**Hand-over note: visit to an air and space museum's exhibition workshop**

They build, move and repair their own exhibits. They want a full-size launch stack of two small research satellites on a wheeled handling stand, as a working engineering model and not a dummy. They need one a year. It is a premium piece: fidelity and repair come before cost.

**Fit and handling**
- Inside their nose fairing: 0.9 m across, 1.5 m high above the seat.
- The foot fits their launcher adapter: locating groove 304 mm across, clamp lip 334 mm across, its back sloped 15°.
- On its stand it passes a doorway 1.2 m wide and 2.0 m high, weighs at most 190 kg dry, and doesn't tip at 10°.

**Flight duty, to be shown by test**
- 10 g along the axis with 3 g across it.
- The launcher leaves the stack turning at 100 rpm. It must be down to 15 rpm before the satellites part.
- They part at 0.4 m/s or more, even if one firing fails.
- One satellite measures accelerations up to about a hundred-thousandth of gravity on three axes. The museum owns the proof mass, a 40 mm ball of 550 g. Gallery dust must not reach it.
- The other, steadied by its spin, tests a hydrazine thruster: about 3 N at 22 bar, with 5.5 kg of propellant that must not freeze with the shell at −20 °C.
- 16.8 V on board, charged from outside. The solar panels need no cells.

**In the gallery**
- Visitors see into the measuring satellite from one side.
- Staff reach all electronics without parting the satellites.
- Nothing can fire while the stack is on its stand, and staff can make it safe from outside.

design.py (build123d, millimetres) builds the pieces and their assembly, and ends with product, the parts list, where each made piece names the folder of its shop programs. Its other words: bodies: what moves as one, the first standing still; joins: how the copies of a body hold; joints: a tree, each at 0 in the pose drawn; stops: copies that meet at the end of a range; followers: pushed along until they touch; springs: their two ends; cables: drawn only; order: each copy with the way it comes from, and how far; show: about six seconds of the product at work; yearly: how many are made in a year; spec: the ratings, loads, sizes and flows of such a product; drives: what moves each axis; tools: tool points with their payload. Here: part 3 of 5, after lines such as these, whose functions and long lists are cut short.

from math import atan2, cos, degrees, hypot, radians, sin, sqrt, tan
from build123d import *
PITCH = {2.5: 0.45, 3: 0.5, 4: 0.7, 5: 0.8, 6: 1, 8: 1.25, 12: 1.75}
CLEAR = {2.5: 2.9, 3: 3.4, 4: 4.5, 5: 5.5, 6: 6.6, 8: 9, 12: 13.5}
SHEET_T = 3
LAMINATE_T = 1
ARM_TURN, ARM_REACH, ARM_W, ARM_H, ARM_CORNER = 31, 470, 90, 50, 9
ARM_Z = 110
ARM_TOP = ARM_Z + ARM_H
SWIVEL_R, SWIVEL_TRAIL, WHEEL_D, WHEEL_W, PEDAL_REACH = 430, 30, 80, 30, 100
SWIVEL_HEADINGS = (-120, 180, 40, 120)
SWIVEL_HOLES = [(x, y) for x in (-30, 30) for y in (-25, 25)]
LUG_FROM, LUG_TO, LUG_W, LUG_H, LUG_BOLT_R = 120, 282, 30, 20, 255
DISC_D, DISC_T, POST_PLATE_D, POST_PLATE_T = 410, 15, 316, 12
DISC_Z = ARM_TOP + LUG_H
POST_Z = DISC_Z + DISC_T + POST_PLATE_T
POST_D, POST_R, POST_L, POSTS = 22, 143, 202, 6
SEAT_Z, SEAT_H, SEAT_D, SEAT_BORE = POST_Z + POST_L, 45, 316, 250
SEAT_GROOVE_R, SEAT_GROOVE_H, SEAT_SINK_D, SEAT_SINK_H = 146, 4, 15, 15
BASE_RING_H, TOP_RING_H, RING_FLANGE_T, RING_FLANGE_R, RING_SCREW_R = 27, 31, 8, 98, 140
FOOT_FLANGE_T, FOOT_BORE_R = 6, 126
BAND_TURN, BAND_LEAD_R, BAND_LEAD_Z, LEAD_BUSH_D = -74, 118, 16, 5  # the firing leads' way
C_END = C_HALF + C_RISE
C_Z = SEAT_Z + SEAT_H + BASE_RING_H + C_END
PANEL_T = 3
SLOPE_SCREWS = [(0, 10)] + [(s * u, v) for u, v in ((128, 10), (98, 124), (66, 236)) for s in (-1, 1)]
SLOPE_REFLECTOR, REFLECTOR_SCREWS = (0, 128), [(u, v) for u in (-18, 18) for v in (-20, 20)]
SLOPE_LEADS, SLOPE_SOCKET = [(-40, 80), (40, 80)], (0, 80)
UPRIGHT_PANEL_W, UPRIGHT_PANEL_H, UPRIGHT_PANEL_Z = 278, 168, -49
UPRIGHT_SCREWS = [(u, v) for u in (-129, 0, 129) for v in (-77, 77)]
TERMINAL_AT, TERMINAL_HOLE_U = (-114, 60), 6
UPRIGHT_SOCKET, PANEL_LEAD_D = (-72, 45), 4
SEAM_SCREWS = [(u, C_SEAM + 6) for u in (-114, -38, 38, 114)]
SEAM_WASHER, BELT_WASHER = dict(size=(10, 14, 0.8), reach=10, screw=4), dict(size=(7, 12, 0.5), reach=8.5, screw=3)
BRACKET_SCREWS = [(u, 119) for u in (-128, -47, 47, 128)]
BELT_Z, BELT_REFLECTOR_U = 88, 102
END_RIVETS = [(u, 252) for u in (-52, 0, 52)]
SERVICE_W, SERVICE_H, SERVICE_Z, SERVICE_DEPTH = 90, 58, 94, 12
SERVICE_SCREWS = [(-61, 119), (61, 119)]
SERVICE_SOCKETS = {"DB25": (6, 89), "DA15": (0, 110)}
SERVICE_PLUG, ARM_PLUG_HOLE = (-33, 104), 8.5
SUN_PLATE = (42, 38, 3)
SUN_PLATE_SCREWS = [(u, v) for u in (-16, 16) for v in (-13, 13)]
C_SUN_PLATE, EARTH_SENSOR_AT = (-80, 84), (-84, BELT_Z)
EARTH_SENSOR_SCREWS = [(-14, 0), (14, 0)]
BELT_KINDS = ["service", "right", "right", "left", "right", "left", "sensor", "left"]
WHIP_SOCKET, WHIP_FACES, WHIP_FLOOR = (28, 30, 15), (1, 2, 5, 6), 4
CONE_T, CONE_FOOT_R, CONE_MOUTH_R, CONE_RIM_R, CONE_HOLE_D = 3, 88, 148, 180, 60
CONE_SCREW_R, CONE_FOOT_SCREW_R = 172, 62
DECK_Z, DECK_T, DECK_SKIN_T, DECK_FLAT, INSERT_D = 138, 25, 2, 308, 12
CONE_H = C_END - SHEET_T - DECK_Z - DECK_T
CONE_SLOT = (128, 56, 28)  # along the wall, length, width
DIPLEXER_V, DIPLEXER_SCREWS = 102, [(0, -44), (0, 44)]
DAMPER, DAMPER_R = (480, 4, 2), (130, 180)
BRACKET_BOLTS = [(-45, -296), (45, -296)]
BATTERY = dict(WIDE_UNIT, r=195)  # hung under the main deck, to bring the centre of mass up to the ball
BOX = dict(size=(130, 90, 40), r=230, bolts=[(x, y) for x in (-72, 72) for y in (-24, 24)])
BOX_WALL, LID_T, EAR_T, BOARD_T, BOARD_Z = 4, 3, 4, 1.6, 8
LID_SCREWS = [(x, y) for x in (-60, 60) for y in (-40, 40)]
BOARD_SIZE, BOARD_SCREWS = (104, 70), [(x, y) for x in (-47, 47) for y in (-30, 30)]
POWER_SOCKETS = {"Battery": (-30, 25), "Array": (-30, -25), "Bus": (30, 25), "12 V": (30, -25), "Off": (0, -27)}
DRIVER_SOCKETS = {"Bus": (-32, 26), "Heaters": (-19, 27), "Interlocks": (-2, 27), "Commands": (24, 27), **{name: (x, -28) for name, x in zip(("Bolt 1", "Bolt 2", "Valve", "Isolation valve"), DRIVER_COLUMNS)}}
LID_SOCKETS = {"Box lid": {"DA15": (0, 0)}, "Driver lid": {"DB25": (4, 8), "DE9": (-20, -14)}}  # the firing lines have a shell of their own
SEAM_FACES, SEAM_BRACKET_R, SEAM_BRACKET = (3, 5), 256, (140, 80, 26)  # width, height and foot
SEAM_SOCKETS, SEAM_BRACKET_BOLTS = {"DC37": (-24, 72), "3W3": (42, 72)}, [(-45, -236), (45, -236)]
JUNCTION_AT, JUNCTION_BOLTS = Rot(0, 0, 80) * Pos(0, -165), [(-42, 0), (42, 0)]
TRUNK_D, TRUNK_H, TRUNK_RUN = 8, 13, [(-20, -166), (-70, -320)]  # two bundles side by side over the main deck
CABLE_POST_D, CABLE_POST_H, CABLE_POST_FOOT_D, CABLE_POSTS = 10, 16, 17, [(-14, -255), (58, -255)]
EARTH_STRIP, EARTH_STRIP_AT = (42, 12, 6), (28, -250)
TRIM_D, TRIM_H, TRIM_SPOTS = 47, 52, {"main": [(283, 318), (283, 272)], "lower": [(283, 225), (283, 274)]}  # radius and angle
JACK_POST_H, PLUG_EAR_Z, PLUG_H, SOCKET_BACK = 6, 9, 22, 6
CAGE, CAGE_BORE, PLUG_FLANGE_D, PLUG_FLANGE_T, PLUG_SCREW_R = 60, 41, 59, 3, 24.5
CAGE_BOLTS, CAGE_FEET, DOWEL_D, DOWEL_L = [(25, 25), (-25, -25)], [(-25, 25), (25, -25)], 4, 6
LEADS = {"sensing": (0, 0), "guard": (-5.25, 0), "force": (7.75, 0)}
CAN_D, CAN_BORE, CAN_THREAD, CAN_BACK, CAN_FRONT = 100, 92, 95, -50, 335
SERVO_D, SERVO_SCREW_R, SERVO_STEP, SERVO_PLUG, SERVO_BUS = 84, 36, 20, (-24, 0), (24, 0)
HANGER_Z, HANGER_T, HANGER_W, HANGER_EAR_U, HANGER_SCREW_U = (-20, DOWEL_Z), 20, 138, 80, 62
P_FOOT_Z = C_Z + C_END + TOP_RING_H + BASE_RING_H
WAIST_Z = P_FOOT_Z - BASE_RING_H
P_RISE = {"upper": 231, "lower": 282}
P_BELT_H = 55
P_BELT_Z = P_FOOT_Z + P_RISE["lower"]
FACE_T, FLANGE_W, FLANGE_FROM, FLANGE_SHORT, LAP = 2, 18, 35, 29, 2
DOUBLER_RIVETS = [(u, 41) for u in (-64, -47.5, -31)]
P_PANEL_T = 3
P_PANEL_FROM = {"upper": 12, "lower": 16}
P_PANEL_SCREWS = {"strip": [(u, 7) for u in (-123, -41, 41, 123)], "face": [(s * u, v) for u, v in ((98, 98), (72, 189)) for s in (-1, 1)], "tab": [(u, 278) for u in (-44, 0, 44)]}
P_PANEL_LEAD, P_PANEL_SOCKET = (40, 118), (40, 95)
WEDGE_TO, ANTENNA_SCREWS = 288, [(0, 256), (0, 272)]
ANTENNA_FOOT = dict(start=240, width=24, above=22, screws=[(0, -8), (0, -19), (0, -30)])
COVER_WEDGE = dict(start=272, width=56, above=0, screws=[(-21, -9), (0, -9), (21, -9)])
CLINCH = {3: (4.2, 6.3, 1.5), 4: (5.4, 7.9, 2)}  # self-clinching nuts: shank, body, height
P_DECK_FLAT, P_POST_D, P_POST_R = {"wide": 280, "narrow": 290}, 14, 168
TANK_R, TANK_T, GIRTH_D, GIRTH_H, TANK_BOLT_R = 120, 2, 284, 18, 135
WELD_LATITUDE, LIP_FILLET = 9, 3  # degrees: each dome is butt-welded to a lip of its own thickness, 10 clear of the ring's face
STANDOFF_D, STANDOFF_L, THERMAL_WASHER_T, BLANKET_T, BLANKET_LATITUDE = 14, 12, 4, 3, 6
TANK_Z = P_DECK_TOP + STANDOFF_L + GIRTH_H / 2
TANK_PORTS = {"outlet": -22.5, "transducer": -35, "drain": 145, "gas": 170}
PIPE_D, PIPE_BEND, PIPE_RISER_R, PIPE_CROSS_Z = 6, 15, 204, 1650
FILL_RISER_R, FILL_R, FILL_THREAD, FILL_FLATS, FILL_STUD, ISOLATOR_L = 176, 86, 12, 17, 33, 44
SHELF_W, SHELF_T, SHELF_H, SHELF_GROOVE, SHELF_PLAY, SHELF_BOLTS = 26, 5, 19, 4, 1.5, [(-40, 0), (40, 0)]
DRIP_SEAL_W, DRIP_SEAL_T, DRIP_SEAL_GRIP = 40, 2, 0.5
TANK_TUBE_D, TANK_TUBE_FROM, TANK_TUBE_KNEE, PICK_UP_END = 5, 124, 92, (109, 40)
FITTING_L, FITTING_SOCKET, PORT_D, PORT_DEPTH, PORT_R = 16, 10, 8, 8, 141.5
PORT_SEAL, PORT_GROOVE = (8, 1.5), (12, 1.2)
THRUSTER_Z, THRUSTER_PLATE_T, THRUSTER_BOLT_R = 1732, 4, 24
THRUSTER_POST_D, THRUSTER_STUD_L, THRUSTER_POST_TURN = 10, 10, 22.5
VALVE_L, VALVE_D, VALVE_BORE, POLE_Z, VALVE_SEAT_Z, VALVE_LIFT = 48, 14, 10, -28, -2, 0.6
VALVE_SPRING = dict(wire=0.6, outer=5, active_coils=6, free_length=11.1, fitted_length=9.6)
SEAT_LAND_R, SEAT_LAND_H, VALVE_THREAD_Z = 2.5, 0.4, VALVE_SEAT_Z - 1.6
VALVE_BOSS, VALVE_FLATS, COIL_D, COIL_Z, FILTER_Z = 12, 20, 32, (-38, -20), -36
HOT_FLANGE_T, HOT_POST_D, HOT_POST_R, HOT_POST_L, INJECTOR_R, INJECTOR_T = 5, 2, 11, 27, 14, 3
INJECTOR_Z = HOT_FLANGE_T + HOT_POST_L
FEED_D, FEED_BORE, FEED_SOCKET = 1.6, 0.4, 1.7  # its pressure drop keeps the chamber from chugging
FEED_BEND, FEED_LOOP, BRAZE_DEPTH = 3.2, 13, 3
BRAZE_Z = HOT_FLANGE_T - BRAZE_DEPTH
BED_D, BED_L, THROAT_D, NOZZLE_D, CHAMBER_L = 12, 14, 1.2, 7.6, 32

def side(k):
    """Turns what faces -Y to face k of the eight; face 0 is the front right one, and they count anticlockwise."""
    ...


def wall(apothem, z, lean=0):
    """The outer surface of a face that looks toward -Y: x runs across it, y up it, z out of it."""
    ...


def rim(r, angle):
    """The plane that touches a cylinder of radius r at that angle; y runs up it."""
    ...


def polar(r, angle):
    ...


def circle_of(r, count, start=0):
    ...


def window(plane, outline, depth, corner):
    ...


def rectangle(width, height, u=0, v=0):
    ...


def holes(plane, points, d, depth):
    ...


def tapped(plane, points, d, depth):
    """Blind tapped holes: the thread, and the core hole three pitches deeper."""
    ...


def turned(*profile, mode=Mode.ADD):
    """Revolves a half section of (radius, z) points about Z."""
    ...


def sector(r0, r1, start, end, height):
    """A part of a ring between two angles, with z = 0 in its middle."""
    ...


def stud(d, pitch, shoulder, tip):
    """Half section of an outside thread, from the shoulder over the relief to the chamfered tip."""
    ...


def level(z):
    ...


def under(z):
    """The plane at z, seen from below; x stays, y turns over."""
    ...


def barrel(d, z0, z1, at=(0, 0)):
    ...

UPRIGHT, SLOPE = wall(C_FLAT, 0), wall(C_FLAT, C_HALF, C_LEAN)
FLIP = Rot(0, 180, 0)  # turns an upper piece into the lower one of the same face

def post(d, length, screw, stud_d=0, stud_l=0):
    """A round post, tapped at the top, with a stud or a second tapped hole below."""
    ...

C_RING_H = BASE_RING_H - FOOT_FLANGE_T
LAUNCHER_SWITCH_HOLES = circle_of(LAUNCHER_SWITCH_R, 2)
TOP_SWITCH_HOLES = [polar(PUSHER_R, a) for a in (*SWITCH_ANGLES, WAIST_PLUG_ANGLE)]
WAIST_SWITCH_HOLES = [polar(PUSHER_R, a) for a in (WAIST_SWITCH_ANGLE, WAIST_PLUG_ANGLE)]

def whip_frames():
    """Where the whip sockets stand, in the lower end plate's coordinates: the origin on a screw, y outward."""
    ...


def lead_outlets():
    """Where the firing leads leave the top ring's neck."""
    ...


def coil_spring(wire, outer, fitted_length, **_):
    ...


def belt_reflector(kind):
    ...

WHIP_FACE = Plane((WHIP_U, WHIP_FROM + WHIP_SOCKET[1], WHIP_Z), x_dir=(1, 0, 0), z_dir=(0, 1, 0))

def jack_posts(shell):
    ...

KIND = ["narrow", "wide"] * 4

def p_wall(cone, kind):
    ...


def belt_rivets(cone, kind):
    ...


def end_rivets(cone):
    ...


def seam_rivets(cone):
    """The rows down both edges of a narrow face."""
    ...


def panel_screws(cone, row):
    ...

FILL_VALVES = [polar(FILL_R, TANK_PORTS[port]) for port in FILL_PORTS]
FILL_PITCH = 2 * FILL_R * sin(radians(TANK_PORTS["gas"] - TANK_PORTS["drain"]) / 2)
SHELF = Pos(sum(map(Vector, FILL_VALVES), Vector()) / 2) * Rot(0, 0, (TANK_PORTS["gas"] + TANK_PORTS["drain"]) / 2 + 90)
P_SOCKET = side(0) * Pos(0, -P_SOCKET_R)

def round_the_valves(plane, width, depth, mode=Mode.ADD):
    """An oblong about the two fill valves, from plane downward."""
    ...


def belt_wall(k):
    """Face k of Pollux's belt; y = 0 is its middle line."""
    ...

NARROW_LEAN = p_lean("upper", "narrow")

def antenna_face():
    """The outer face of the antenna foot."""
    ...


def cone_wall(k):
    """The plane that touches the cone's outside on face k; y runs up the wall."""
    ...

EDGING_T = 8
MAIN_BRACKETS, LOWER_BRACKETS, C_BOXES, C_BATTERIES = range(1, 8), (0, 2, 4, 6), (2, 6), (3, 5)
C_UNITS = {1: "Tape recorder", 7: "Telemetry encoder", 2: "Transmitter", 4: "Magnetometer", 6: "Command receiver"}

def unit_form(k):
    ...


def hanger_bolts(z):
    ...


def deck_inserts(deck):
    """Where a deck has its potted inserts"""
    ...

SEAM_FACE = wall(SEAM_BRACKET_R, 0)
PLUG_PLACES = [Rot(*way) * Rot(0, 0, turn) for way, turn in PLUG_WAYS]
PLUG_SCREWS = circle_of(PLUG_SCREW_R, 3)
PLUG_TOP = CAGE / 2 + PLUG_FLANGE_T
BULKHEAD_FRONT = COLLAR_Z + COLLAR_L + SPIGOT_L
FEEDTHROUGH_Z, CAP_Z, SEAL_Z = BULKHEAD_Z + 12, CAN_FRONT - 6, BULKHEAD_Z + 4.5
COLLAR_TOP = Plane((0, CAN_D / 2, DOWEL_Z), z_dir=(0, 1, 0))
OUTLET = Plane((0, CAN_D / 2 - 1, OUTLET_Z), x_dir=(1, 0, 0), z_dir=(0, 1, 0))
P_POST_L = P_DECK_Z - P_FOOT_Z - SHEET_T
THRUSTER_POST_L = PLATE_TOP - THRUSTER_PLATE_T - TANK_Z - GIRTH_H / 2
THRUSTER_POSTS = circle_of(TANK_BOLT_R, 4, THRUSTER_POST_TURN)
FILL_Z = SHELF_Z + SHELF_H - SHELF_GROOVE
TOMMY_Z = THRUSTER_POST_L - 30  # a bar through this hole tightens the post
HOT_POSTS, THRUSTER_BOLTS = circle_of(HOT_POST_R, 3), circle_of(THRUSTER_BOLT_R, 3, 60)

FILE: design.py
def make_deck_post():
    return post(P_POST_D, P_POST_L, 5)


def make_thruster_post():
    """Of stainless steel, which lets little of the tank's heat away."""
    with BuildPart() as part:
        add(post(THRUSTER_POST_D, THRUSTER_POST_L, 5, 5, THRUSTER_STUD_L))
        holes(wall(THRUSTER_POST_D / 2, TOMMY_Z), [(0, 0)], 4, THRUSTER_POST_D)
    return part.part


TANK_POLE_R = 15


def dome(r, thickness, latitude):
    """A cap with a flat pole, from a latitude up; its rim is square to its wall, and z = 0 is the tank's centre."""
    pole, far = sqrt(TANK_R**2 - TANK_POLE_R**2) + r - TANK_R, polar(2 * r, latitude)
    with BuildPart() as part:
        with BuildSketch(Plane.XZ):
            Circle(r + thickness)
            Polygon((0, 0), far, (far[0], pole + thickness), (0, pole + thickness), align=None, mode=Mode.INTERSECT)
        revolve(axis=Axis.Z)
        with BuildSketch(Plane.XZ):
            Circle(r)
            Rectangle(2 * r, pole, align=(Align.MIN, Align.MIN), mode=Mode.INTERSECT)
        revolve(axis=Axis.Z, mode=Mode.SUBTRACT)
    return part.part


def make_tank_half():
    """Spun, and butt-welded right through to the girth ring's lip: 67 MPa at 22 bar."""
    return dome(TANK_R, TANK_T, WELD_LATITUDE)


def make_blanket():
    """Its layers are drawn solid"""
    return dome(TANK_R + TANK_T, BLANKET_T, BLANKET_LATITUDE)


def tank_port(name):
    return rim(PORT_R, TANK_PORTS[name])


def make_girth_ring():
    """Joins the two domes and carries the ports, each with a flat for an O-ring."""
    half, outer, inner = GIRTH_H / 2, polar(TANK_R + TANK_T, WELD_LATITUDE), polar(TANK_R, WELD_LATITUDE)
    upper, bore = [(GIRTH_D / 2, half), (outer[0], half), outer, inner], inner[0]
    with BuildPart() as part:
        with BuildSketch(Plane.XZ) as section:
            Polygon(*upper, *[(r, -z) for r, z in upper[::-1]], align=None)
            fillet([section.vertices().sort_by_distance((outer[0], z))[0] for z in (-half, half)], LIP_FILLET)
        revolve(axis=Axis.Z)
        holes(level(half), circle_of(TANK_BOLT_R, 8), CLEAR[5], GIRTH_H)
        tapped(level(half), THRUSTER_POSTS, 5, THRUSTER_STUD_L + 2)
        for name in TANK_PORTS:
            window(tank_port(name).offset(2), rectangle(30, GIRTH_H), 2, 0)
            holes(tank_port(name), [(0, 0)], PORT_D, PORT_DEPTH + 2)
            holes(tank_port(name), [(0, 0)], PORT_D - 1, PORT_DEPTH + 5)
            with Locations(tank_port(name).offset(-PORT_DEPTH - 5)):
                CounterSinkHole(TANK_TUBE_D / 2 + 0.05, PORT_D / 2 - 0.5, GIRTH_D / 2 - bore, counter_sink_angle=118)
    return part.part


def port_end(hexagon_l):
    """The hexagon and the end of what screws into a port: M8 x 1, with an O-ring in the hexagon's face."""
    groove_d, groove_h = PORT_GROOVE
    with BuildSketch() as hexagon:
        RegularPolygon(7, 6, major_radius=False)
    extrude(hexagon.sketch, amount=hexagon_l)
    holes(level(groove_h), [(0, 0)], groove_d, groove_h)
    barrel(PORT_D, -PORT_DEPTH, groove_h)


def make_fitting():
    with BuildPart() as part:
        port_end(FITTING_L)
        holes(level(FITTING_L), [(0, 0)], PIPE_D, FITTING_SOCKET)
        holes(level(FITTING_L), [(0, 0)], 4, FITTING_L + PORT_DEPTH)
    return part.part


def make_transducer():
    with BuildPart() as part:
        port_end(8)
        barrel(15, 8, 42)
    return part.part


def make_isolation_valve():
    """A second, normally shut seat, right at the tank. Liquid that warms up in the shut feed pipe lifts it, and goes back into the tank. It is drawn open, without its inside"""
    with BuildPart() as part:
        port_end(6)
        barrel(17, 6, ISOLATOR_L - FITTING_SOCKET)
        with BuildSketch(level(ISOLATOR_L)):
            RegularPolygon(7, 6, major_radius=False)
        extrude(amount=-FITTING_SOCKET)
        holes(level(ISOLATOR_L), [(0, 0)], PIPE_D, FITTING_SOCKET)
        holes(level(ISOLATOR_L), [(0, 0)], 2, ISOLATOR_L + PORT_DEPTH)
    return part.part

def make_fill_valve():
    """Stands outside the shell, cap upward. One fills and drains the tank; the other vents it and lets in the nitrogen."""
    with BuildPart() as part:
        with BuildSketch():
            RegularPolygon(FILL_FLATS / 2, 6, major_radius=False)
        extrude(amount=7)
        barrel(FILL_THREAD, -FILL_STUD, 0)
        barrel(9, 7, 12)
        barrel(13, 12, 22)
        holes(under(-FILL_STUD), [(0, 0)], PIPE_D, FITTING_SOCKET)
    return part.part


SHELF_VALVES = [(-FILL_PITCH / 2, 0), (FILL_PITCH / 2, 0)]


def make_valve_shelf():
    """Holds the fill valves up through the top closure, and keeps them warm. Its groove keys their hexagons, and takes the torque of cap and coupling."""
    with BuildPart() as part:
        with BuildSketch():
            SlotCenterToCenter(2 * SHELF_BOLTS[1][0], SHELF_W)
        extrude(amount=SHELF_T)
        round_the_valves(level(SHELF_H), SHELF_W, SHELF_H - SHELF_T)
        window(level(SHELF_H), rectangle(2 * SHELF_BOLTS[1][0], FILL_FLATS + 0.2), SHELF_GROOVE, 0)
        holes(level(SHELF_H), SHELF_VALVES, FILL_THREAD + 0.2, SHELF_H)
        holes(level(SHELF_T), SHELF_BOLTS, CLEAR[5], SHELF_T)
    return part.part


def make_drip_seal():
    """Bonded on the top closure and tight round the shelf, so that what is spilt stays outside."""
    with BuildPart() as part:
        round_the_valves(level(DRIP_SEAL_T), DRIP_SEAL_W, DRIP_SEAL_T)
        round_the_valves(level(DRIP_SEAL_T), SHELF_W - 2 * DRIP_SEAL_GRIP, DRIP_SEAL_T, Mode.SUBTRACT)
    return part.part


def pipe(path, d, wall_t, radius):
    """A tube bent in one plane, along (x, z) corners."""
    corners = [Vector(x, 0, z) for x, z in path]
    with BuildPart() as part:
        with BuildLine() as line:
            FilletPolyline(*corners, radius=radius)
        with BuildSketch(Plane(corners[0], z_dir=corners[1] - corners[0])):
            Circle(d / 2)
            Circle(d / 2 - wall_t, mode=Mode.SUBTRACT)
        sweep(path=line.line)
    return part.part


def over_the_tank(fitting_l, riser_r, end_r, end_z):
    """From a fitting on the girth ring, up and over the tank: x out from the axis, z from the floor."""
    return [(PORT_R + fitting_l - FITTING_SOCKET, TANK_Z), (riser_r, TANK_Z), (riser_r, PIPE_CROSS_Z), (end_r, PIPE_CROSS_Z), (end_r, end_z + FITTING_SOCKET)]


FEED_PIPE = over_the_tank(ISOLATOR_L, PIPE_RISER_R, 0, THRUSTER_Z - VALVE_L - FITTING_L)
FILL_PIPE = over_the_tank(FITTING_L, FILL_RISER_R, FILL_R, FILL_Z - FILL_STUD)
DIP_TUBE = [(TANK_TUBE_FROM, 0), (TANK_TUBE_KNEE, 0), (0, TANK_TUBE_D - TANK_R)]
PICK_UP = [(TANK_TUBE_FROM, 0), (TANK_TUBE_KNEE, 0), PICK_UP_END]


def make_feed_pipe():
    return pipe(FEED_PIPE, PIPE_D, 1, PIPE_BEND)


def make_fill_pipe():
    return pipe(FILL_PIPE, PIPE_D, 1, PIPE_BEND)


def make_dip_tube():
    """Reaches the tank's lowest point, to drain it on the stand; a second, turned over, reaches the gas at the top."""
    return pipe(DIP_TUBE, TANK_TUBE_D, 1, PIPE_BEND)


def make_pick_up():
    """Draws between the equator, where the spin lays the propellant, and the place to which thrust and spin together drive it."""
    return pipe(PICK_UP, TANK_TUBE_D, 1, PIPE_BEND)


TANK_HEATER_ARC, TAPE_T, TAPE_END = (10, 125), 1, 2


def make_tank_heater():
    with BuildPart() as part:
        sector(GIRTH_D / 2, GIRTH_D / 2 + 1, *TANK_HEATER_ARC, GIRTH_H - 4)
    return part.part


def heating_tape(path):
    """Wound on a pipe from nut to nut; drawn as a sleeve"""
    (x0, z0), *corners, (x1, z1) = path
    bare = FITTING_SOCKET + TAPE_END
    return pipe([(x0 + bare, z0), *corners, (x1, z1 - bare)], PIPE_D + 2 * TAPE_T, TAPE_T - 0.025, PIPE_BEND)


def make_pipe_heater():
    return heating_tape(FEED_PIPE)


def make_fill_heater():
    """Its last turns lie on the fill valve's tail."""
    tail, centre = FILL_Z - FILL_STUD, [(FILL_R, 0)]
    with BuildPart() as part:
        add(heating_tape(FILL_PIPE))
        barrel(FILL_THREAD + 2 * TAPE_T, tail - TAPE_END, tail + FITTING_SOCKET, *centre)
        holes(level(tail + FITTING_SOCKET), centre, FILL_THREAD + 0.05, FITTING_SOCKET + 0.05)
        holes(level(tail), centre, PIPE_D + 0.05, TAPE_END)
    return part.part


def make_thruster_plate():
    disc = FILL_R + 18
    with BuildPart() as part:
        with BuildSketch() as outline:
            for turn in (0, 90):
                SlotCenterToCenter(2 * TANK_BOLT_R, 22, rotation=THRUSTER_POST_TURN + turn)
            Circle(disc)
            fillet([v for v in outline.vertices() if abs(hypot(v.X, v.Y) - disc) < 1 and abs(v.Y) > 1], 15)
        extrude(amount=THRUSTER_PLATE_T)
        holes(level(THRUSTER_PLATE_T), [(0, 0)], 38, THRUSTER_PLATE_T)
        holes(level(THRUSTER_PLATE_T), THRUSTER_POSTS, CLEAR[5], THRUSTER_PLATE_T)
        holes(level(THRUSTER_PLATE_T), THRUSTER_BOLTS, 4, THRUSTER_PLATE_T)
        holes(level(THRUSTER_PLATE_T), FILL_VALVES, 16, THRUSTER_PLATE_T)
        holes(Plane(SHELF).offset(THRUSTER_PLATE_T), SHELF_BOLTS, 5, THRUSTER_PLATE_T)
    return part.part


def make_valve_flange():
    """Mounts the thruster and is the valve's seat, a raised and lapped land; the pieces of the thruster all have z = 0 at its underside."""
    floor = VALVE_SEAT_Z + SEAT_LAND_H
    with BuildPart() as part:
        turned(
            (0.5, VALVE_SEAT_Z), (SEAT_LAND_R, VALVE_SEAT_Z), (SEAT_LAND_R, floor), (VALVE_D / 2 - 0.5, floor), (VALVE_D / 2 - 0.5, VALVE_THREAD_Z), (VALVE_D / 2, VALVE_THREAD_Z),
            (VALVE_D / 2, 1.2 - VALVE_BOSS), (9.1, 1.2 - VALVE_BOSS), (9.1, -VALVE_BOSS), (11, -VALVE_BOSS), (11, 0), (29, 0), (29, HOT_FLANGE_T),
            (FEED_SOCKET / 2, HOT_FLANGE_T), (FEED_SOCKET / 2, BRAZE_Z), (0.5, BRAZE_Z),
        )
        holes(level(HOT_FLANGE_T), HOT_POSTS, HOT_POST_D + 0.1, BRAZE_DEPTH)
        holes(level(HOT_FLANGE_T), THRUSTER_BOLTS, CLEAR[4], HOT_FLANGE_T)
    return part.part


def make_valve_body():
    """Inlet, pole and armature tube in one; the thin waist at the pole drives the flux through the armature."""
    r, top, collar, port = VALVE_D / 2, VALVE_SEAT_Z - 2.5, -VALVE_BOSS - 3, PORT_DEPTH + 1 - VALVE_L
    with BuildPart() as part:
        turned(
            (PORT_D / 2, -VALVE_L), *stud(VALVE_D, 1, COIL_Z[0] + 3, -VALVE_L)[::-1], (r - 0.03, COIL_Z[0] + 3),
            (r - 0.03, POLE_Z - 2), (r - 1.1, POLE_Z - 2), (r - 1.1, POLE_Z + 2), (r - 0.03, POLE_Z + 2), (r - 0.03, collar), (11, collar), (11, -VALVE_BOSS),
            *stud(VALVE_D, 1, -VALVE_BOSS, top), (VALVE_BORE / 2, top), (VALVE_BORE / 2, POLE_Z), (1.25, POLE_Z), (1.25, FILTER_Z),
            (PORT_D / 2 - 0.5, FILTER_Z), (PORT_D / 2 - 0.5, port), (PORT_D / 2, port),
        )
        Box(2 * VALVE_FLATS, VALVE_FLATS, 2 * VALVE_L + 2, mode=Mode.INTERSECT)
    return part.part


POPPET_D, POPPET_NOSE, POPPET_STUD = 5, 1.8, 7.5
ARMATURE_TOP = VALVE_SEAT_Z - 2.5
CROSS_HOLE_Z = ARMATURE_TOP - POPPET_STUD - 2.5


def make_armature():
    """The propellant flows up its bore and out by the cross hole."""
    foot, seat = POLE_Z + VALVE_LIFT, POLE_Z + VALVE_SPRING["fitted_length"]
    r, neck = VALVE_BORE / 2 - 0.04, CROSS_HOLE_Z - 1.5
    with BuildPart() as part:
        turned((2.75, foot), (r - 0.3, foot), (r, foot + 0.3), (r, neck), (3.5, neck), (3.5, ARMATURE_TOP), (1.25, ARMATURE_TOP), (1.25, seat), (2.75, seat))
        holes(level(ARMATURE_TOP), [(0, 0)], 3, POPPET_STUD + 1)
        holes(wall(r, CROSS_HOLE_Z), [(0, 0)], 2, 2 * r)
    return part.part


def make_poppet():
    """Screwed into the armature. 22 bar press its nose on the seat with 5.6 N, and the spring with 3.3 N."""
    tip, head = ARMATURE_TOP - POPPET_STUD, VALVE_SEAT_Z - 0.6
    with BuildPart() as part:
        turned((0, tip), *stud(3, PITCH[3], ARMATURE_TOP, tip)[::-1], (POPPET_D / 2, ARMATURE_TOP), (POPPET_D / 2, head), (POPPET_NOSE / 2, head), (POPPET_NOSE / 2, VALVE_SEAT_Z), (0, VALVE_SEAT_Z))
    return part.part


def make_valve_spring():
    return coil_spring(**VALVE_SPRING)


def make_sleeve(outside, z0, z1):
    """The solenoid's coil or the heater, round the valve body."""
    with BuildPart() as part:
        turned((VALVE_D / 2, z0), (outside / 2, z0), (outside / 2, z1), (VALVE_D / 2, z1))
    return part.part


def make_porous(d, z0, z1):
    with BuildPart() as part:
        barrel(d, z0, z1)
        holes(level(z1), [(0, 0), *circle_of(0.3 * d, 6)], 1.2, z1 - z0)
    return part.part


def make_hot_post():
    """Brazed at both ends, and slender enough to follow the hot injector's growth of 0.1 at 140 MPa."""
    with BuildPart() as part:
        barrel(HOT_POST_D, BRAZE_Z, CHAMBER_Z)
    return part.part


LOOP_Z = (10, 23)
FEED_TUBE = [(0, BRAZE_Z), (0, LOOP_Z[0]), (-FEED_LOOP, LOOP_Z[0]), (-FEED_LOOP, LOOP_Z[1]), (0, LOOP_Z[1]), (0, INJECTOR_Z - 1)]
CHAMBER_Z = INJECTOR_Z + INJECTOR_T
BED_Z = CHAMBER_Z + 5
JET_ANGLE = 27


def make_feed_tube():
    """Its loop takes up the growth of the hot posts."""
    return pipe(FEED_TUBE, FEED_D, (FEED_D - FEED_BORE) / 2, FEED_BEND)


def jet(angle):
    """The mouth of one of the injector's three slanted passages."""
    return Plane(Rot(0, 0, angle) * Pos(2, 0, BED_Z - 0.5) * Rot(0, JET_ANGLE, 0))


def make_injector():
    drop = tan(radians(JET_ANGLE))
    with BuildPart() as part:
        turned(
            (0, CHAMBER_Z + 1), (0.6, CHAMBER_Z + 1), (0.6, INJECTOR_Z - 1), (FEED_SOCKET / 2, INJECTOR_Z - 1), (FEED_SOCKET / 2, INJECTOR_Z - 4), (3, INJECTOR_Z - 4), (3, INJECTOR_Z), (INJECTOR_R, INJECTOR_Z), (INJECTOR_R, CHAMBER_Z),
            (BED_D / 2 - 0.03, CHAMBER_Z), (BED_D / 2 - 0.03, CHAMBER_Z + 2), (3, CHAMBER_Z + 2), (3, BED_Z - 0.5 - drop), (2 - 0.5 / drop, BED_Z), (0, BED_Z),
        )
        holes(level(CHAMBER_Z), HOT_POSTS, HOT_POST_D + 0.1, INJECTOR_T)
        for angle in (0, 120, 240):
            holes(jet(angle), [(0, 0)], 1, 4.4)
    return part.part


def make_chamber():
    """Gives about 3 N at 22 bar of feed."""
    bed_end, lip = BED_Z + BED_L, CHAMBER_Z + CHAMBER_L
    with BuildPart() as part:
        turned(
            (BED_D / 2, CHAMBER_Z), (7.5, CHAMBER_Z), (7.5, bed_end + 1), (4.6, bed_end + 6), (4.6, lip), (NOZZLE_D / 2, lip),
            (THROAT_D / 2, lip - (NOZZLE_D - THROAT_D) / 2 / tan(radians(30))), (THROAT_D / 2, bed_end + (BED_D - THROAT_D) / 2 / tan(radians(59))), (BED_D / 2, bed_end),
        )
    return part.part


# ---------------------------------------------------------------- standard parts


def make_pan_screw(d, length):
    """ISO 7045, cross recess."""
    r, height = {2.5: (2.5, 2.1), 3: (2.8, 2.4)}[d]
    with BuildPart() as part:
        turned((0, -length), (d / 2, -length), (d / 2, 0), (r, 0), (r, 0.45 * height), (0.57 * r, height), (0, height))
        for size in ((d, 0.7), (0.7, d)):
            window(level(height), rectangle(*size), 1.2, 0)
    return part.part


def hexagon_socket(z, flats, depth):
    with BuildSketch(level(z)) as socket:
        RegularPolygon(flats / 2, 6, major_radius=False)
    extrude(socket.sketch, amount=-depth, mode=Mode.SUBTRACT)


def make_button_screw(length):
    """ISO 7380, M4."""
    with BuildPart() as part:
        turned((0, -length), (2, -length), (2, 0), (3.8, 0), (3.8, 0.4), (3.2, 1.1), (1.6, 2.2), (0, 2.2))
        hexagon_socket(2.2, 2.5, 1.3)
    return part.part


def make_cap_screw(d, length):
    """ISO 4762."""
    r, key = {4: (3.5, 3), 5: (4.25, 4), 6: (5, 5), 8: (6.5, 6)}[d]
    with BuildPart() as part:
        turned((0, -length), (d / 2, -length), (d / 2, 0), (r, 0), (r, d), (0, d))
        hexagon_socket(d, key, d / 2)
    return part.part


def make_flat_screw(d, length):
    """ISO 10642."""
    with BuildPart() as part:
        turned((0, -length), (d / 2, -length), (d / 2, -0.62 * d), (1.12 * d, 0), (0, 0))
        hexagon_socket(0, 0.6 * d, 0.4 * d)
    return part.part


def make_hex_bolt(length):
    """ISO 4017, M12."""
    with BuildPart() as part:
        with BuildSketch():
            RegularPolygon(9, 6, major_radius=False)
        extrude(amount=7.5)
        barrel(12, -length, 0)
    return part.part


def make_nut(d, flats, height):
    with BuildPart() as part:
        with BuildSketch():
            RegularPolygon(flats / 2, 6, major_radius=False)
            Circle(d / 2, mode=Mode.SUBTRACT)
        extrude(amount=height)
    return part.part


def make_washer(bore, outside, thickness):
    """ISO 7089."""
    with BuildPart() as part:
        turned((bore / 2, 0), (outside / 2, 0), (outside / 2, thickness), (bore / 2, thickness))
    return part.part


def make_dowel(d, length):
    """ISO 2338."""
    with BuildPart() as part:
        barrel(d, 0, length)
        chamfer(part.edges().filter_by(GeomType.CIRCLE), d / 10)
    return part.part


def make_rivet(d, grip):
    r, head = 0.875 * d, 0.6 * d
    with BuildPart() as part:
        turned((0, -grip - head), (0.4 * r, -grip - 0.85 * head), (r, -grip), (d / 2, -grip), (d / 2, 0), (r, 0), (0.4 * r, 0.85 * head), (0, head))
    return part.part


def make_lock_nut():
    """ISO 7040, M12."""
    with BuildPart() as part:
        add(make_nut(12, 18, 10.8))
        turned((6, 10.8), (8.45, 10.8), (7.2, 14.4), (6, 14.4))
    return part.part


def make_clinch_nut(d):
    shank, body, height = CLINCH[d]
    with BuildPart() as part:
        turned((d / 2, -0.9), (shank / 2, -0.9), (shank / 2, 0), (body / 2, 0), (body / 2, height), (d / 2, height))
    return part.part


def make_o_ring(bore, cord):
    with BuildPart() as part:
        Torus((bore + cord) / 2, cord / 2)
    return part.part


# ---------------------------------------------------------------- where each copy stands, what joins it, and the order of assembly

PLACES, BODIES, JOINS = {}, {"stand": []}, []
UP, DOWN, OUTWARD = (0, 0, 1), (0, 0, -1), (0, -1, 0)
OVER = Rot(180, 0, 0)


def place(body, piece, *spots):
    """Stands copies of a piece on a body; gives their names."""
    known = PLACES.setdefault(piece, [])
    names = [f"{piece}-{len(known) + i + 1}" for i in range(len(spots))]
    known += spots
    BODIES.setdefault(body, []).extend(names)
    return names


def at(frame, points, z=0, turn=Location()):
    """Places at points of a plane or frame, z above it."""
    frame = frame.location if isinstance(frame, Plane) else frame
    return [frame * Pos(x, y, z) * turn for x, y in points]


def way_of(name, local=UP):
    """A direction of a copy's own, in the product's frame."""
    piece, _, number = name.rpartition("-")
    spot = PLACES[piece][int(number) - 1]
    return tuple(round(c, 5) + 0.0 for c in (spot * Pos(*local)).position - spot.position)


def put(names, local=UP, travel=40):
    """Steps that bring copies in, each from a direction of its own."""
    ways = {}
    for name in names:
        ways.setdefault(way_of(name, local), []).append(name)
    return [{"put": same, "from": way, "travel": travel} for way, same in ways.items()]


def one_by_one(names, local=UP, travel=40):
    return [step for name in names for step in put([name], local, travel)]


def built(name, steps, way, travel):
    """A group that is built aside, and the step that brings it in."""
    return [{"group": name, "steps": steps}, {"put": ["@" + name], "from": way, "travel": travel}]


def join(kind, firsts, seconds):
    """Joins each of firsts to its partner, or all to one."""
    JOINS.extend([a, b, kind] for a, b in zip(firsts, seconds * len(firsts) if len(seconds) == 1 else seconds))


def screws(body, piece, spots, travel=30):
    return put(place(body, piece, *spots), UP, travel)


def thread(male, d, pitch, z0, z1, centre=(0, 0), frame=Location()):
    ends = [tuple((frame * Pos(*centre, z)).position) for z in (z0, z1)]
    return {"male": male, "d": d, "pitch": pitch, "from": ends[0], "to": ends[1]}


def arm_frame(i, z=0):
    return Rot(0, 0, ARM_TURN + 90 * i) * Pos(0, 0, z)


def swivel_frame(i):
    return Pos(*polar(SWIVEL_R, ARM_TURN + 90 * i)) * Rot(0, 0, SWIVEL_HEADINGS[i])


def build_stand():
    middle = ARM_Z + ARM_H / 2
    long = place("stand", "Long arm", arm_frame(0, middle))
    short = place("stand", "Short arm", arm_frame(1, middle), arm_frame(3, middle))
    caps = place("stand", "Arm cap", *[arm_frame(i, middle) * Pos(ARM_REACH, 0) for i in range(4)])
    treads = place("stand", "Tread", *[arm_frame(i, ARM_TOP) for i in range(4)])
    lugs = place("stand", "Lug", *[arm_frame(i, ARM_TOP) for i in range(4)])
    disc = place("stand", "Disc", arm_frame(0, DISC_Z))
    arms = [long[0], short[0], long[0], short[1]]
    join("weld", short, long)
    sleeves = place("stand", "Crush sleeve", *at(arm_frame(0), circle_of(LUG_BOLT_R, 4), ARM_Z))
    join("weld", caps, arms)
    join("weld", sleeves, arms)
    join("weld", lugs, disc)
    join("glue", treads, arms)
    steps = put(long) + put(short, (1, 0, 0)) + put(caps, (1, 0, 0))
    steps += put(sleeves, DOWN, 60) + put(treads)
    for i in range(4):
        unit = place("stand", "Swivel plate", arm_frame(i) * Pos(SWIVEL_R, 0)) + place(f"fork {i + 1}", "Swivel fork", swivel_frame(i))
        unit += place(f"wheel {i + 1}", "Wheel", swivel_frame(i) * Pos(SWIVEL_TRAIL, 0, WHEEL_D / 2) * Rot(90, 0, 0))
        steps += [{"put": unit, "from": DOWN, "travel": 40}]
        for x, y in SWIVEL_HOLES:
            screw = place("stand", "Cap screw M6x10", arm_frame(i) * Pos(SWIVEL_R + x, y, ARM_Z - 4) * OVER)
            steps += [{"put": screw, "path": [(0, 0, -11), way_of(screw[0], (3 * x, -3 * y, 0))]}]
    steps += built("turret", put(disc) + put(lugs, DOWN), UP, 60)
    bolts = circle_of(LUG_BOLT_R, 4)
    steps += screws("stand", "Hex bolt M12x90", at(arm_frame(0), bolts, DISC_Z), 100) + screws("stand", "Lock nut M12", at(arm_frame(0), bolts, ARM_Z, OVER))
    steps += put(place("stand", "Post plate", arm_frame(0, DISC_Z + DISC_T)))
    steps += put(place("stand", "Stand post", *at(arm_frame(0), circle_of(POST_R, POSTS), POST_Z)))
    steps += put(place("stand", "Seat ring", arm_frame(0, SEAT_Z)))
    return steps + screws("stand", "Cap screw M8x45", at(arm_frame(0), circle_of(POST_R, POSTS), SEAT_Z + SEAT_H - SEAT_SINK_H), 60)


CENTRE = Pos(0, 0, C_Z)
HOUSING = CENTRE * side(0) * Rot(90, 0, 0)


def c_face(k, lower=False):
    return CENTRE * side(k) * FLIP if lower else CENTRE * side(k)


def c_upright(k):
    return c_face(k) * UPRIGHT.location


def potted_prism(spot):
    cell, prism = place("castor", "Reflector cell", spot), place("castor", "Prism", spot * Pos(0, 0, -1))
    join("glue", prism, cell)
    return built("potted " + prism[0].lower().replace("-", " "), put(cell) + put(prism, DOWN), way_of(cell[0]), 40)


def reflector(spot):
    """A laser reflector through the shell; spot lies on its outside."""
    return potted_prism(spot) + put(place("castor", "Reflector nut", spot * Pos(0, 0, -SHEET_T) * OVER))


def panel_reflector(spot):
    flange = put(place("castor", "Reflector flange", spot * Pos(0, 0, -PANEL_T) * OVER))
    return flange + screws("castor", "Pan screw M2.5x6", at(spot, REFLECTOR_SCREWS)) + potted_prism(spot)


def sun_port(body, spot):
    return put(place(body, "Port bezel", spot)) + put(place(body, "Sun sensor", spot)) + screws(body, "Nut M14x1", [spot * Pos(0, 0, -SHEET_T) * OVER], 16)


def sun_plate(body, spot):
    return put(place(body, "Sun plate", spot)) + screws(body, "Pan screw M2.5x6", at(spot, SUN_PLATE_SCREWS, SUN_PLATE[2]))


def arm_plug(body, spot):
    return put(place(body, "Arm plug", spot)) + screws(body, "Nut M8x1", [spot * Pos(0, 0, -SHEET_T) * OVER], 12)


def bonded(piece, partner, spots, travel=15, body="castor"):
    names = place(body, piece, *spots)
    join("glue", names, partner)
    return put(names, UP, travel)


def washered(body, washer, thickness, screw, spots):
    return put(place(body, washer, *spots), UP, 10) + screws(body, screw, [spot * Pos(0, 0, thickness) for spot in spots])


def socket(body, shell, spot):
    return put(place(body, f"Socket {shell}", spot)) + screws(body, "Jack post", at(spot, jack_posts(shell), 1))


PLUGS, PANEL_PLUGS, BOXES = {}, {}, []
PLUG_PIECES = {"DE9": "Harness plug DE9", "DA15": "Harness plug", "3W3": "Harness plug 3W3", "DB25": "Harness plug DB25", "DC37": "Harness plug DC37"}


def plug(body, key, spot, shell="DA15", travel=40):
    PLUGS[key] = spot
    return put(place(body, PLUG_PIECES[shell], spot), UP, travel) + screws(body, "Pan screw M3x6", at(spot, jack_posts(shell), PLUG_EAR_Z), travel)


def panel_connector(body, key, panel, spot):
    """Socket and plug behind a solar panel; spot lies on the panel's back."""
    PANEL_PLUGS[key] = spot = spot * OVER
    pair = place(body, "Panel socket", spot) + place(body, "Panel plug", spot)
    join("glue", pair[:1], panel)
    return put(pair, UP, 15)


def unit(body, key, piece, form, spot, screw):
    return put(place(body, piece, spot), UP, 60) + screws(body, screw, at(spot, form["bolts"], EAR_T)) + plug(body, key, spot * Pos(0, 0, form["size"][2]))


def box(body, key, board, spot, screw):
    height, cover = BOX["size"][2], "Box lid" if board == "Power board" else "Driver lid"
    steps = put(place(body, "Electronics box", spot), UP, 60) + screws(body, screw, at(spot, BOX["bolts"], EAR_T))
    steps += put(place(body, board, spot * Pos(0, 0, BOARD_Z)), UP, 60) + screws(body, "Pan screw M3x8", at(spot, BOARD_SCREWS, BOARD_Z + BOARD_T), 50)
    steps += put(place(body, cover, spot * Pos(0, 0, height))) + screws(body, "Pan screw M3x8", at(spot, LID_SCREWS, height + LID_T))
    BOXES.append((body, spot, cover, POWER_SOCKETS if board == "Power board" else DRIVER_SOCKETS))
    for shell, centre in LID_SOCKETS[cover].items():
        on_lid = spot * Pos(*centre, height + LID_T)
        steps += socket(body, shell, on_lid) + plug(body, body + " firing" if shell == "DE9" else key, on_lid, shell)
    return steps


def half_shell(lower):
    """Eight welded segments; the end plate is riveted in after them, and takes a ring and a reflector."""
    frame = CENTRE * FLIP if lower else CENTRE
    ring = [place("castor", "Lower segment" if lower else BELT_KINDS[k].capitalize() + " segment", c_face(k, lower))[0] for k in range(8)]
    join("weld", ring, ring[1:] + ring[:1])
    steps = one_by_one(ring, OUTWARD, 60)
    if lower:
        strips = place("castor", "Seam strip", *[c_upright(k) * Pos(0, 0, -SHEET_T) for k in range(8)])
        join("weld", strips, ring)
        steps += put(strips, DOWN)
    steps += put(place("castor", "End plate", frame * Pos(0, 0, C_END)), DOWN, 420)
    steps += screws("castor", "Rivet 4x6", [spot for k in range(8) for spot in at(c_face(k, lower) * SLOPE.location, END_RIVETS)], 12)
    steps += reflector(frame * Pos(0, 0, C_END))
    if lower:
        flange = place("castor", "Foot flange", frame * Pos(0, 0, C_END))
        steps += put(flange) + bonded("Lead bush", flange, LAUNCHER_SWITCHES) + put(place("castor", "Base ring", Pos(0, 0, SEAT_Z + SEAT_H)), DOWN)
    else:
        spot = Pos(0, 0, WAIST_Z) * OVER
        top = place("castor", "Top ring", spot)
        bushes = at(spot, circle_of(BAND_LEAD_R, 2, -BAND_TURN), TOP_RING_H - RING_FLANGE_T, OVER) + [spot * neck.location * Pos(0, 0, 1) for neck in lead_outlets()]
        steps += put(top, DOWN) + bonded("Lead bush", top, bushes)
    return steps + screws("castor", "Cap screw M6x16" if lower else "Cap screw M6x10", at(frame, circle_of(RING_SCREW_R, 8, 22.5), C_END - SHEET_T, OVER))


RADIO_CASES = {which: frame * Pos(0, 0, DECK_Z + DECK_T) * cone_wall(1).location * Pos(0, DIPLEXER_V) for which, frame in (("main", CENTRE), ("lower", CENTRE * FLIP))}
WHIPS = [CENTRE * FLIP * Pos(0, 0, C_END) * frame for frame in whip_frames()]


def deck(which):
    """A sandwich deck with its thrust cone."""
    z, frame = (DECK_Z, CENTRE) if which == "main" else (-DECK_Z - DECK_T, CENTRE * FLIP)
    skins = place("castor", f"{which.capitalize()} deck skin", CENTRE * Pos(0, 0, z), CENTRE * Pos(0, 0, z + DECK_T - DECK_SKIN_T))
    core = place("castor", f"{which.capitalize()} deck core", CENTRE * Pos(0, 0, z + DECK_SKIN_T))
    inserts = place("castor", "Deck insert", *at(CENTRE, deck_inserts(which), z))
    foot = frame * Pos(0, 0, DECK_Z + DECK_T)
    cone = place("castor", "Thrust cone", foot)
    nuts = place("castor", "Clinch nut M4", *at(foot, circle_of(CONE_SCREW_R, 16), CONE_H - CONE_T, OVER))
    join("glue", skins + inserts, core)
    join("press", nuts, cone)
    steps = put(skins[:1]) + put(core) + put(skins[1:]) + put(inserts) + built(which + " cone", put(cone) + put(nuts, UP, 10), way_of(cone[0]), 40)
    steps += screws("castor", "Cap screw M5x12", at(foot, circle_of(CONE_FOOT_SCREW_R, 8), CONE_T))
    across = c_face(6) if which == "main" else c_face(0, True)  # the two decks' dampers lie square to each other
    steps += bonded("Spin damper", skins[1:] if which == "main" else skins[:1], at(across, [(0, -r) for r in DAMPER_R], DECK_Z + DECK_T))
    case = RADIO_CASES[which]
    return steps + put(place("castor", "Diplexer" if which == "main" else "Antenna hybrid", case), UP, 25) + screws("castor", "Pan screw M3x6", at(case, DIPLEXER_SCREWS, 3), 15)


def fasten_deck(lower):
    """The cone's screws through the end plate, and the brackets to the shell."""
    spots = [c_face(i / 2, lower) * Pos(0, -CONE_SCREW_R, C_END) for i in range(16)]
    if lower:
        steps = screws("castor", "Button screw M4x16", [spot * Pos(0, 0, FOOT_FLANGE_T) for i, spot in enumerate(spots) if i / 2 not in WHIP_FACES])
        steps += put(place("castor", "Whip socket", *WHIPS), (0, 1, 0)) + screws("castor", "Cap screw M4x12", [spot * Pos(0, 0, WHIP_FLOOR) for spot in WHIPS])
        steps += screws("castor", "Antenna base", [spot * WHIP_FACE.location for spot in WHIPS])
    else:
        steps = screws("castor", "Button screw M4x8", spots)
    for k in LOWER_BRACKETS if lower else MAIN_BRACKETS:
        face = c_face(k, lower)
        name = place("castor", "Deck bracket", face)[0]
        steps += [{"put": [name], "path": [way_of(name, (0, 0, -8)), way_of(name, (0, 6, 0)), way_of(name, (0, 0, -240))]}]
        steps += screws("castor", "Flat screw M3x6", at(face * UPRIGHT.location, BRACKET_SCREWS))
        steps += screws("castor", "Cap screw M5x12", at(face, BRACKET_BOLTS, DECK_Z - SHEET_T, OVER))
    return steps


def electrode_plug(i):
    spot = HOUSING * PLUG_PLACES[i]
    body, disc = place("castor", "Electrode plug", spot), place("castor", "Insulator", spot)
    rings = [place("castor", piece, spot)[0] for piece in ("Sensing electrode", "Guard ring", "Force electrode")]
    leads = place("castor", "Electrode lead", *at(spot, LEADS.values()))
    join("glue", disc + leads, body)
    join("glue", leads, rings)  # with silver-filled epoxy, put into each electrode's hole
    join("glue", rings, disc)
    steps = built(f"plug {i + 1}", put(body) + put(disc, DOWN) + put(rings, DOWN) + put(leads), way_of(body[0]), 30)
    return steps + screws("castor", "Flat screw M2.5x8", at(spot, PLUG_SCREWS, PLUG_TOP))


def accelerometer():
    cage = put(place("castor", "Cage", HOUSING)) + electrode_plug(1) + put(place("ball", "Proof ball", HOUSING), UP, 60)
    for i in (2, 3, 4, 5, 0):
        cage += electrode_plug(i)
    steps = put(place("castor", "Bulkhead", HOUSING)) + put(place("castor", "Feedthrough", HOUSING * Pos(0, 0, FEEDTHROUGH_Z)), UP, 60)
    steps += put(place("castor", "Cage spacer", *at(HOUSING, CAGE_BOLTS)) + place("castor", "Cage foot", *at(HOUSING, CAGE_FEET)), DOWN) + built("cage", cage, way_of("Cage-1", DOWN), 40)
    steps += screws("castor", "Cap screw M4x80", at(HOUSING, CAGE_BOLTS, -CAGE / 2, OVER), 90)
    steps += put(place("castor", "Can seal", HOUSING * Pos(0, 0, SEAL_Z)), DOWN, 100) + put(place("castor", "Vacuum can", HOUSING), DOWN, 120)
    steps += screws("castor", "Breather", [HOUSING * Pos(0, 0, CAN_BACK) * OVER])
    posts, z = circle_of(SERVO_SCREW_R, 3, 90), BULKHEAD_FRONT
    for _ in range(3):
        steps += put(place("castor", "Board spacer", *at(HOUSING, posts, z))) + put(place("castor", "Servo board", HOUSING * Pos(0, 0, z + SERVO_STEP)))
        z += SERVO_STEP + BOARD_T
    steps += screws("castor", "Pan screw M3x8", at(HOUSING, posts, z))
    steps += screws("castor", "Outlet socket", [HOUSING * OUTLET.location]) + screws("castor", "Outlet plug", [HOUSING * OUTLET.location])
    steps += put(place("castor", "Board sleeve", HOUSING), UP, 100) + put(place("castor", "Housing tube", HOUSING)) + put(place("castor", "Housing cap", HOUSING))
    return steps + put(place("castor", "Access plug", HOUSING * Pos(0, 0, CAN_FRONT)))


def trim(which, z, turn):
    spots = at(CENTRE, [polar(*spot) for spot in TRIM_SPOTS[which]], z, turn)
    return put(place("castor", "Trim mass", *spots)) + screws("castor", "Cap screw M5x60", [spot * Pos(0, 0, TRIM_H) for spot in spots], 70)

def main_deck():
    steps, from_below = deck("main"), Rot(90, 0, 0)
    hangers = place("castor", "Hanger", *[HOUSING * Pos(0, 0, z) for z in HANGER_Z])
    steps += put(hangers, OUTWARD) + screws("castor", "Cap screw M5x20", at(CENTRE, [p for z in HANGER_Z for p in hanger_bolts(z)], DECK_Z - 8, OVER))
    dowel = place("castor", "Dowel 4x12", HOUSING * COLLAR_TOP.offset(-DOWEL_L).location)
    join("press", dowel, hangers[1:])
    steps += put(dowel, DOWN) + built("accelerometer", accelerometer(), DOWN, 80)
    caps = place("castor", "Hanger cap", *[HOUSING * Pos(0, 0, z) for z in HANGER_Z])
    join("clamp", caps, ["Vacuum can-1", "Bulkhead-1"])
    steps += put(caps, OUTWARD, 70) + screws("castor", "Cap screw M5x20", [HOUSING * Pos(way * HANGER_SCREW_U, -10, z) * from_below for z in HANGER_Z for way in (-1, 1)])
    for k, board in zip(C_BOXES, ("Power board", "Driver board")):
        steps += box("castor", "castor " + board, board, c_face(k) * Pos(0, -BOX["r"], DECK_Z) * OVER, "Cap screw M5x12")
    for k in C_BATTERIES:
        steps += unit("castor", k, "Castor battery", BATTERY, c_face(k) * Pos(0, -BATTERY["r"], DECK_Z) * FLIP, "Cap screw M5x12")
    steps += trim("main", DECK_Z, OVER)
    top = CENTRE * Pos(0, 0, DECK_Z + DECK_T)
    steps += put(place("castor", "Junction block", top * JUNCTION_AT)) + screws("castor", "Cap screw M5x12", at(top * JUNCTION_AT, JUNCTION_BOLTS, EAR_T))
    first, last = map(Vector, TRUNK_RUN)
    along = Rot(0, 0, degrees(atan2(last.X - first.X, first.Y - last.Y)))
    steps += bonded("Tie mount", ["Main deck skin-2"], at(top * side(0), [tuple(first + (last - first) * share)[:2] for share in (0.3, 0.7)], turn=along))
    return steps + bonded("Slot edging", ["Thrust cone-2"], [top * cone_wall(0).location * Pos(0, CONE_SLOT[0], 2.5 - EDGING_T)])


SEAM_PLUGS = {(k, shell): c_face(k, True) * SEAM_FACE.location * Pos(*centre) for k in SEAM_FACES for shell, centre in SEAM_SOCKETS.items()}


def lower_deck():
    steps = deck("lower")
    for k in SEAM_FACES:
        face = c_face(k, True)
        steps += put(place("castor", "Seam bracket", face), DOWN) + screws("castor", "Cap screw M5x12", at(face, SEAM_BRACKET_BOLTS, DECK_Z - SHEET_T, OVER), 90)
    for (_, shell), spot in SEAM_PLUGS.items():
        steps += socket("castor", shell, spot)
    for k, piece in C_UNITS.items():
        steps += unit("castor", k, piece, unit_form(k), c_face(k) * Pos(0, -unit_form(k)["r"], -DECK_Z), "Cap screw M5x12")
    steps += bonded("Cable post", ["Lower deck skin-2"], at(c_face(0), CABLE_POSTS, -DECK_Z)) + bonded("Earth strip", ["Lower deck skin-2"], at(c_face(0), [EARTH_STRIP_AT], -DECK_Z))
    return steps + trim("lower", -DECK_Z, Location())


def belt_fittings():
    steps = []
    for k, kind in enumerate(BELT_KINDS):
        face = c_upright(k)
        steps += reflector(face * Pos(*belt_reflector(kind)))
        if kind != "service":
            steps += sun_port("castor", face * Pos(0, BELT_Z))
        if kind == "sensor":
            spot = face * Pos(*EARTH_SENSOR_AT)
            steps += put(place("castor", "Earth sensor", spot)) + screws("castor", "Pan screw M3x8", at(spot, EARTH_SENSOR_SCREWS, -SHEET_T, OVER), 15)
    face = c_upright(0)
    tray, floor = place("castor", "Service tray", face * Pos(0, 0, -SHEET_T)), face * Pos(0, 0, -SHEET_T - SERVICE_DEPTH)
    steps += put(tray, DOWN, 20) + screws("castor", "Flat screw M3x10", at(face, SERVICE_SCREWS))
    for shell, point in SERVICE_SOCKETS.items():
        steps += socket("castor", shell, floor * Pos(*point))
    return steps + arm_plug("castor", floor * Pos(*SERVICE_PLUG) * Rot(0, 0, 90)) + sun_plate("castor", face * Pos(*C_SUN_PLATE))


def sloping_panel(k, lower):
    spot = c_face(k, lower) * SLOPE.location
    panel = place("castor", "Sloping panel", spot)
    right, left = place("castor", "Sloping laminate", spot * Pos(0, 0, PANEL_T), spot * Pos(0, 0, PANEL_T + LAMINATE_T) * FLIP)
    join("glue", [right, left], panel)
    steps = put(panel) + put([right]) + put([left], DOWN) + panel_reflector(spot * Pos(*SLOPE_REFLECTOR, PANEL_T))
    steps += panel_connector("castor", ("lower" if lower else "upper", k), panel, spot * Pos(*SLOPE_SOCKET))
    if lower and k == 1:
        steps += bonded("Cover clip", panel, at(spot, [(128 - 0.26 * (v - 10), v) for v in (24, 92, 160, 222)], PANEL_T))
    return built(f"sloping panel {k} {'below' if lower else 'above'}", steps, way_of(panel[0]), 50) + screws("castor", "Pan screw M3x6", at(spot, SLOPE_SCREWS, PANEL_T))


def upright_panel(k):
    spot = c_upright(k) * Pos(0, UPRIGHT_PANEL_Z)
    panel = place("castor", "Upright panel", spot)
    steps = put(panel) + bonded("Upright laminate", panel, [spot * Pos(0, 0, PANEL_T)]) + bonded("Panel terminal", panel, [spot * Pos(*TERMINAL_AT, PANEL_T)])
    steps += panel_connector("castor", ("upright", k), panel, spot * Pos(*UPRIGHT_SOCKET))
    steps = built(f"upright panel {k}", steps, way_of(panel[0]), 50) + screws("castor", "Pan screw M3x6", at(spot, UPRIGHT_SCREWS, PANEL_T))
    return steps + (bonded("Cover clip", panel, at(spot, [(-130, v) for v in (-62, 0, 40)], PANEL_T)) if k == 1 else [])


*SWITCHES, WAIST_PLUG = at(CENTRE, TOP_SWITCH_HOLES, C_END)
WAIST_SWITCH_AT, WAIST_SOCKET = at(level(P_FOOT_Z), WAIST_SWITCH_HOLES, 0, OVER)
LAUNCHER_SWITCHES = at(level(SEAT_Z + SEAT_H + C_RING_H), LAUNCHER_SWITCH_HOLES, 0, OVER)


def build_castor():
    """The halves are plugged together through two windows, before the panels go on."""
    lower = half_shell(True) + built("lower deck", lower_deck(), UP, 420) + fasten_deck(True)
    for i, spot in enumerate(LAUNCHER_SWITCHES):
        lower += put(place("castor", "Launcher switch", spot) + place(f"launcher switch {i + 1}", "Launcher plunger", spot))
    upper = half_shell(False) + screws("castor", "Waist plug", [WAIST_PLUG])
    for i, spot in enumerate(SWITCHES):
        upper += put(place("castor", "Separation switch", spot) + place(f"switch {i + 1}", "Switch plunger", spot))
    upper += built("main deck", main_deck(), DOWN, 320) + fasten_deck(False) + belt_fittings()
    steps = lower + built("upper half", upper, UP, 200)
    steps += washered("castor", "Seam washer", SEAM_WASHER["size"][2], "Button screw M4x8", [spot for k in range(8) for spot in at(c_upright(k), SEAM_SCREWS)])
    for key, spot in SEAM_PLUGS.items():
        steps += plug("castor", key, spot, key[1], 110)
    for k in range(8):
        steps += sloping_panel(k, True)
        if k:  # face 0 is left open, to show the inside
            steps += sloping_panel(k, False) + upright_panel(k)
    return steps


P_CONE = {"upper": Pos(0, 0, P_BELT_Z + P_BELT_H), "lower": Pos(0, 0, P_BELT_Z)}
TANK, THRUSTER = Pos(0, 0, TANK_Z), Pos(0, 0, THRUSTER_Z)


def p_frame(cone, k):
    return P_CONE[cone] * side(k) * (FLIP if cone == "lower" else Location())


def p_face(cone, k):
    return p_frame(cone, k) * p_wall(cone, KIND[k]).location


def p_belt(k):
    return Pos(0, 0, P_BELT_Z) * belt_wall(k).location


def cone_shell(cone):
    """Eight faces riveted to each other, to their edge strips and to the closure."""
    steps = put(place("pollux", "Top closure" if cone == "upper" else "Foot plate", p_frame(cone, 0) * side(0).inverse()))
    for k in (1, 3, 5, 7, 0, 2, 4, 6):
        kind, frame, title = KIND[k], p_frame(cone, k), f"{cone.capitalize()} {KIND[k]}"
        face, strip, out = place("pollux", title + " face", frame), place("pollux", title + " strip", frame), p_wall(cone, kind).z_dir
        riveted = put(face) + put(strip, tuple(-out)) + screws("pollux", "Rivet 2x5", at(p_face(cone, k), belt_rivets(cone, kind)), 10)
        if kind == "wide":
            nuts = place("pollux", "Clinch nut M3", *at(p_face(cone, k), panel_screws(cone, "face"), -FACE_T, OVER))
            join("press", nuts, face)
            riveted += put(nuts, UP, 10)
        elif cone == "upper":
            riveted += put(place("pollux", "Doubler", p_face(cone, k) * Pos(0, 0, -FACE_T)), DOWN, 10) + screws("pollux", "Rivet 2x4", at(p_face(cone, k), DOUBLER_RIVETS), 10)
        steps += built(f"{cone} face {k}", riveted, way_of(face[0], tuple(out)), 50)
        if kind == "narrow":
            steps += screws("pollux", "Rivet 2x4", at(p_face(cone, k), seam_rivets(cone)), 10) + screws("pollux", "Rivet 2x5", at(p_face(cone, k), end_rivets(cone)), 10)
    return steps


def pollux_panel(cone, k):
    spot = p_face(cone, k) * Pos(0, P_PANEL_FROM[cone])
    panel = place("pollux", "Pollux panel", spot)
    steps = put(panel) + bonded("Pollux laminate", panel, [spot * Pos(0, 0, P_PANEL_T)], body="pollux")
    steps += panel_connector("pollux", ("pollux " + cone, k), panel, spot * Pos(*P_PANEL_SOCKET))
    return built(f"{cone} panel {k}", steps, way_of(panel[0]), 50) + screws("pollux", "Pan screw M3x8", at(spot, sum(P_PANEL_SCREWS.values(), []), P_PANEL_T))


WEDGES = [p_face("upper", k) * Pos(0, WEDGE_TO) * Rot(NARROW_LEAN - 90, 0, 0) for k in (2, 6)]
P_TOP = Pos(0, 0, P_BELT_Z + P_BELT_H + P_RISE["upper"])
P_SERVICE = P_TOP * P_SOCKET


def top_fittings():
    foot, cover = place("pollux", "Antenna foot", WEDGES[0]), place("pollux", "Cover wedge", WEDGES[1])
    join("glue", cover, ["Upper narrow face-4"])
    steps = put(foot + cover) + screws("pollux", "Pan screw M3x6", at(p_face("upper", 2), ANTENNA_SCREWS, -FACE_T, OVER), 12)
    for spot, form in zip(WEDGES, (ANTENNA_FOOT, COVER_WEDGE)):
        steps += screws("pollux", "Pan screw M3x4", at(spot, form["screws"], form["above"]))
    return steps + screws("pollux", "Antenna base", [WEDGES[0] * antenna_face().location]) + socket("pollux", "DA15", P_SERVICE)
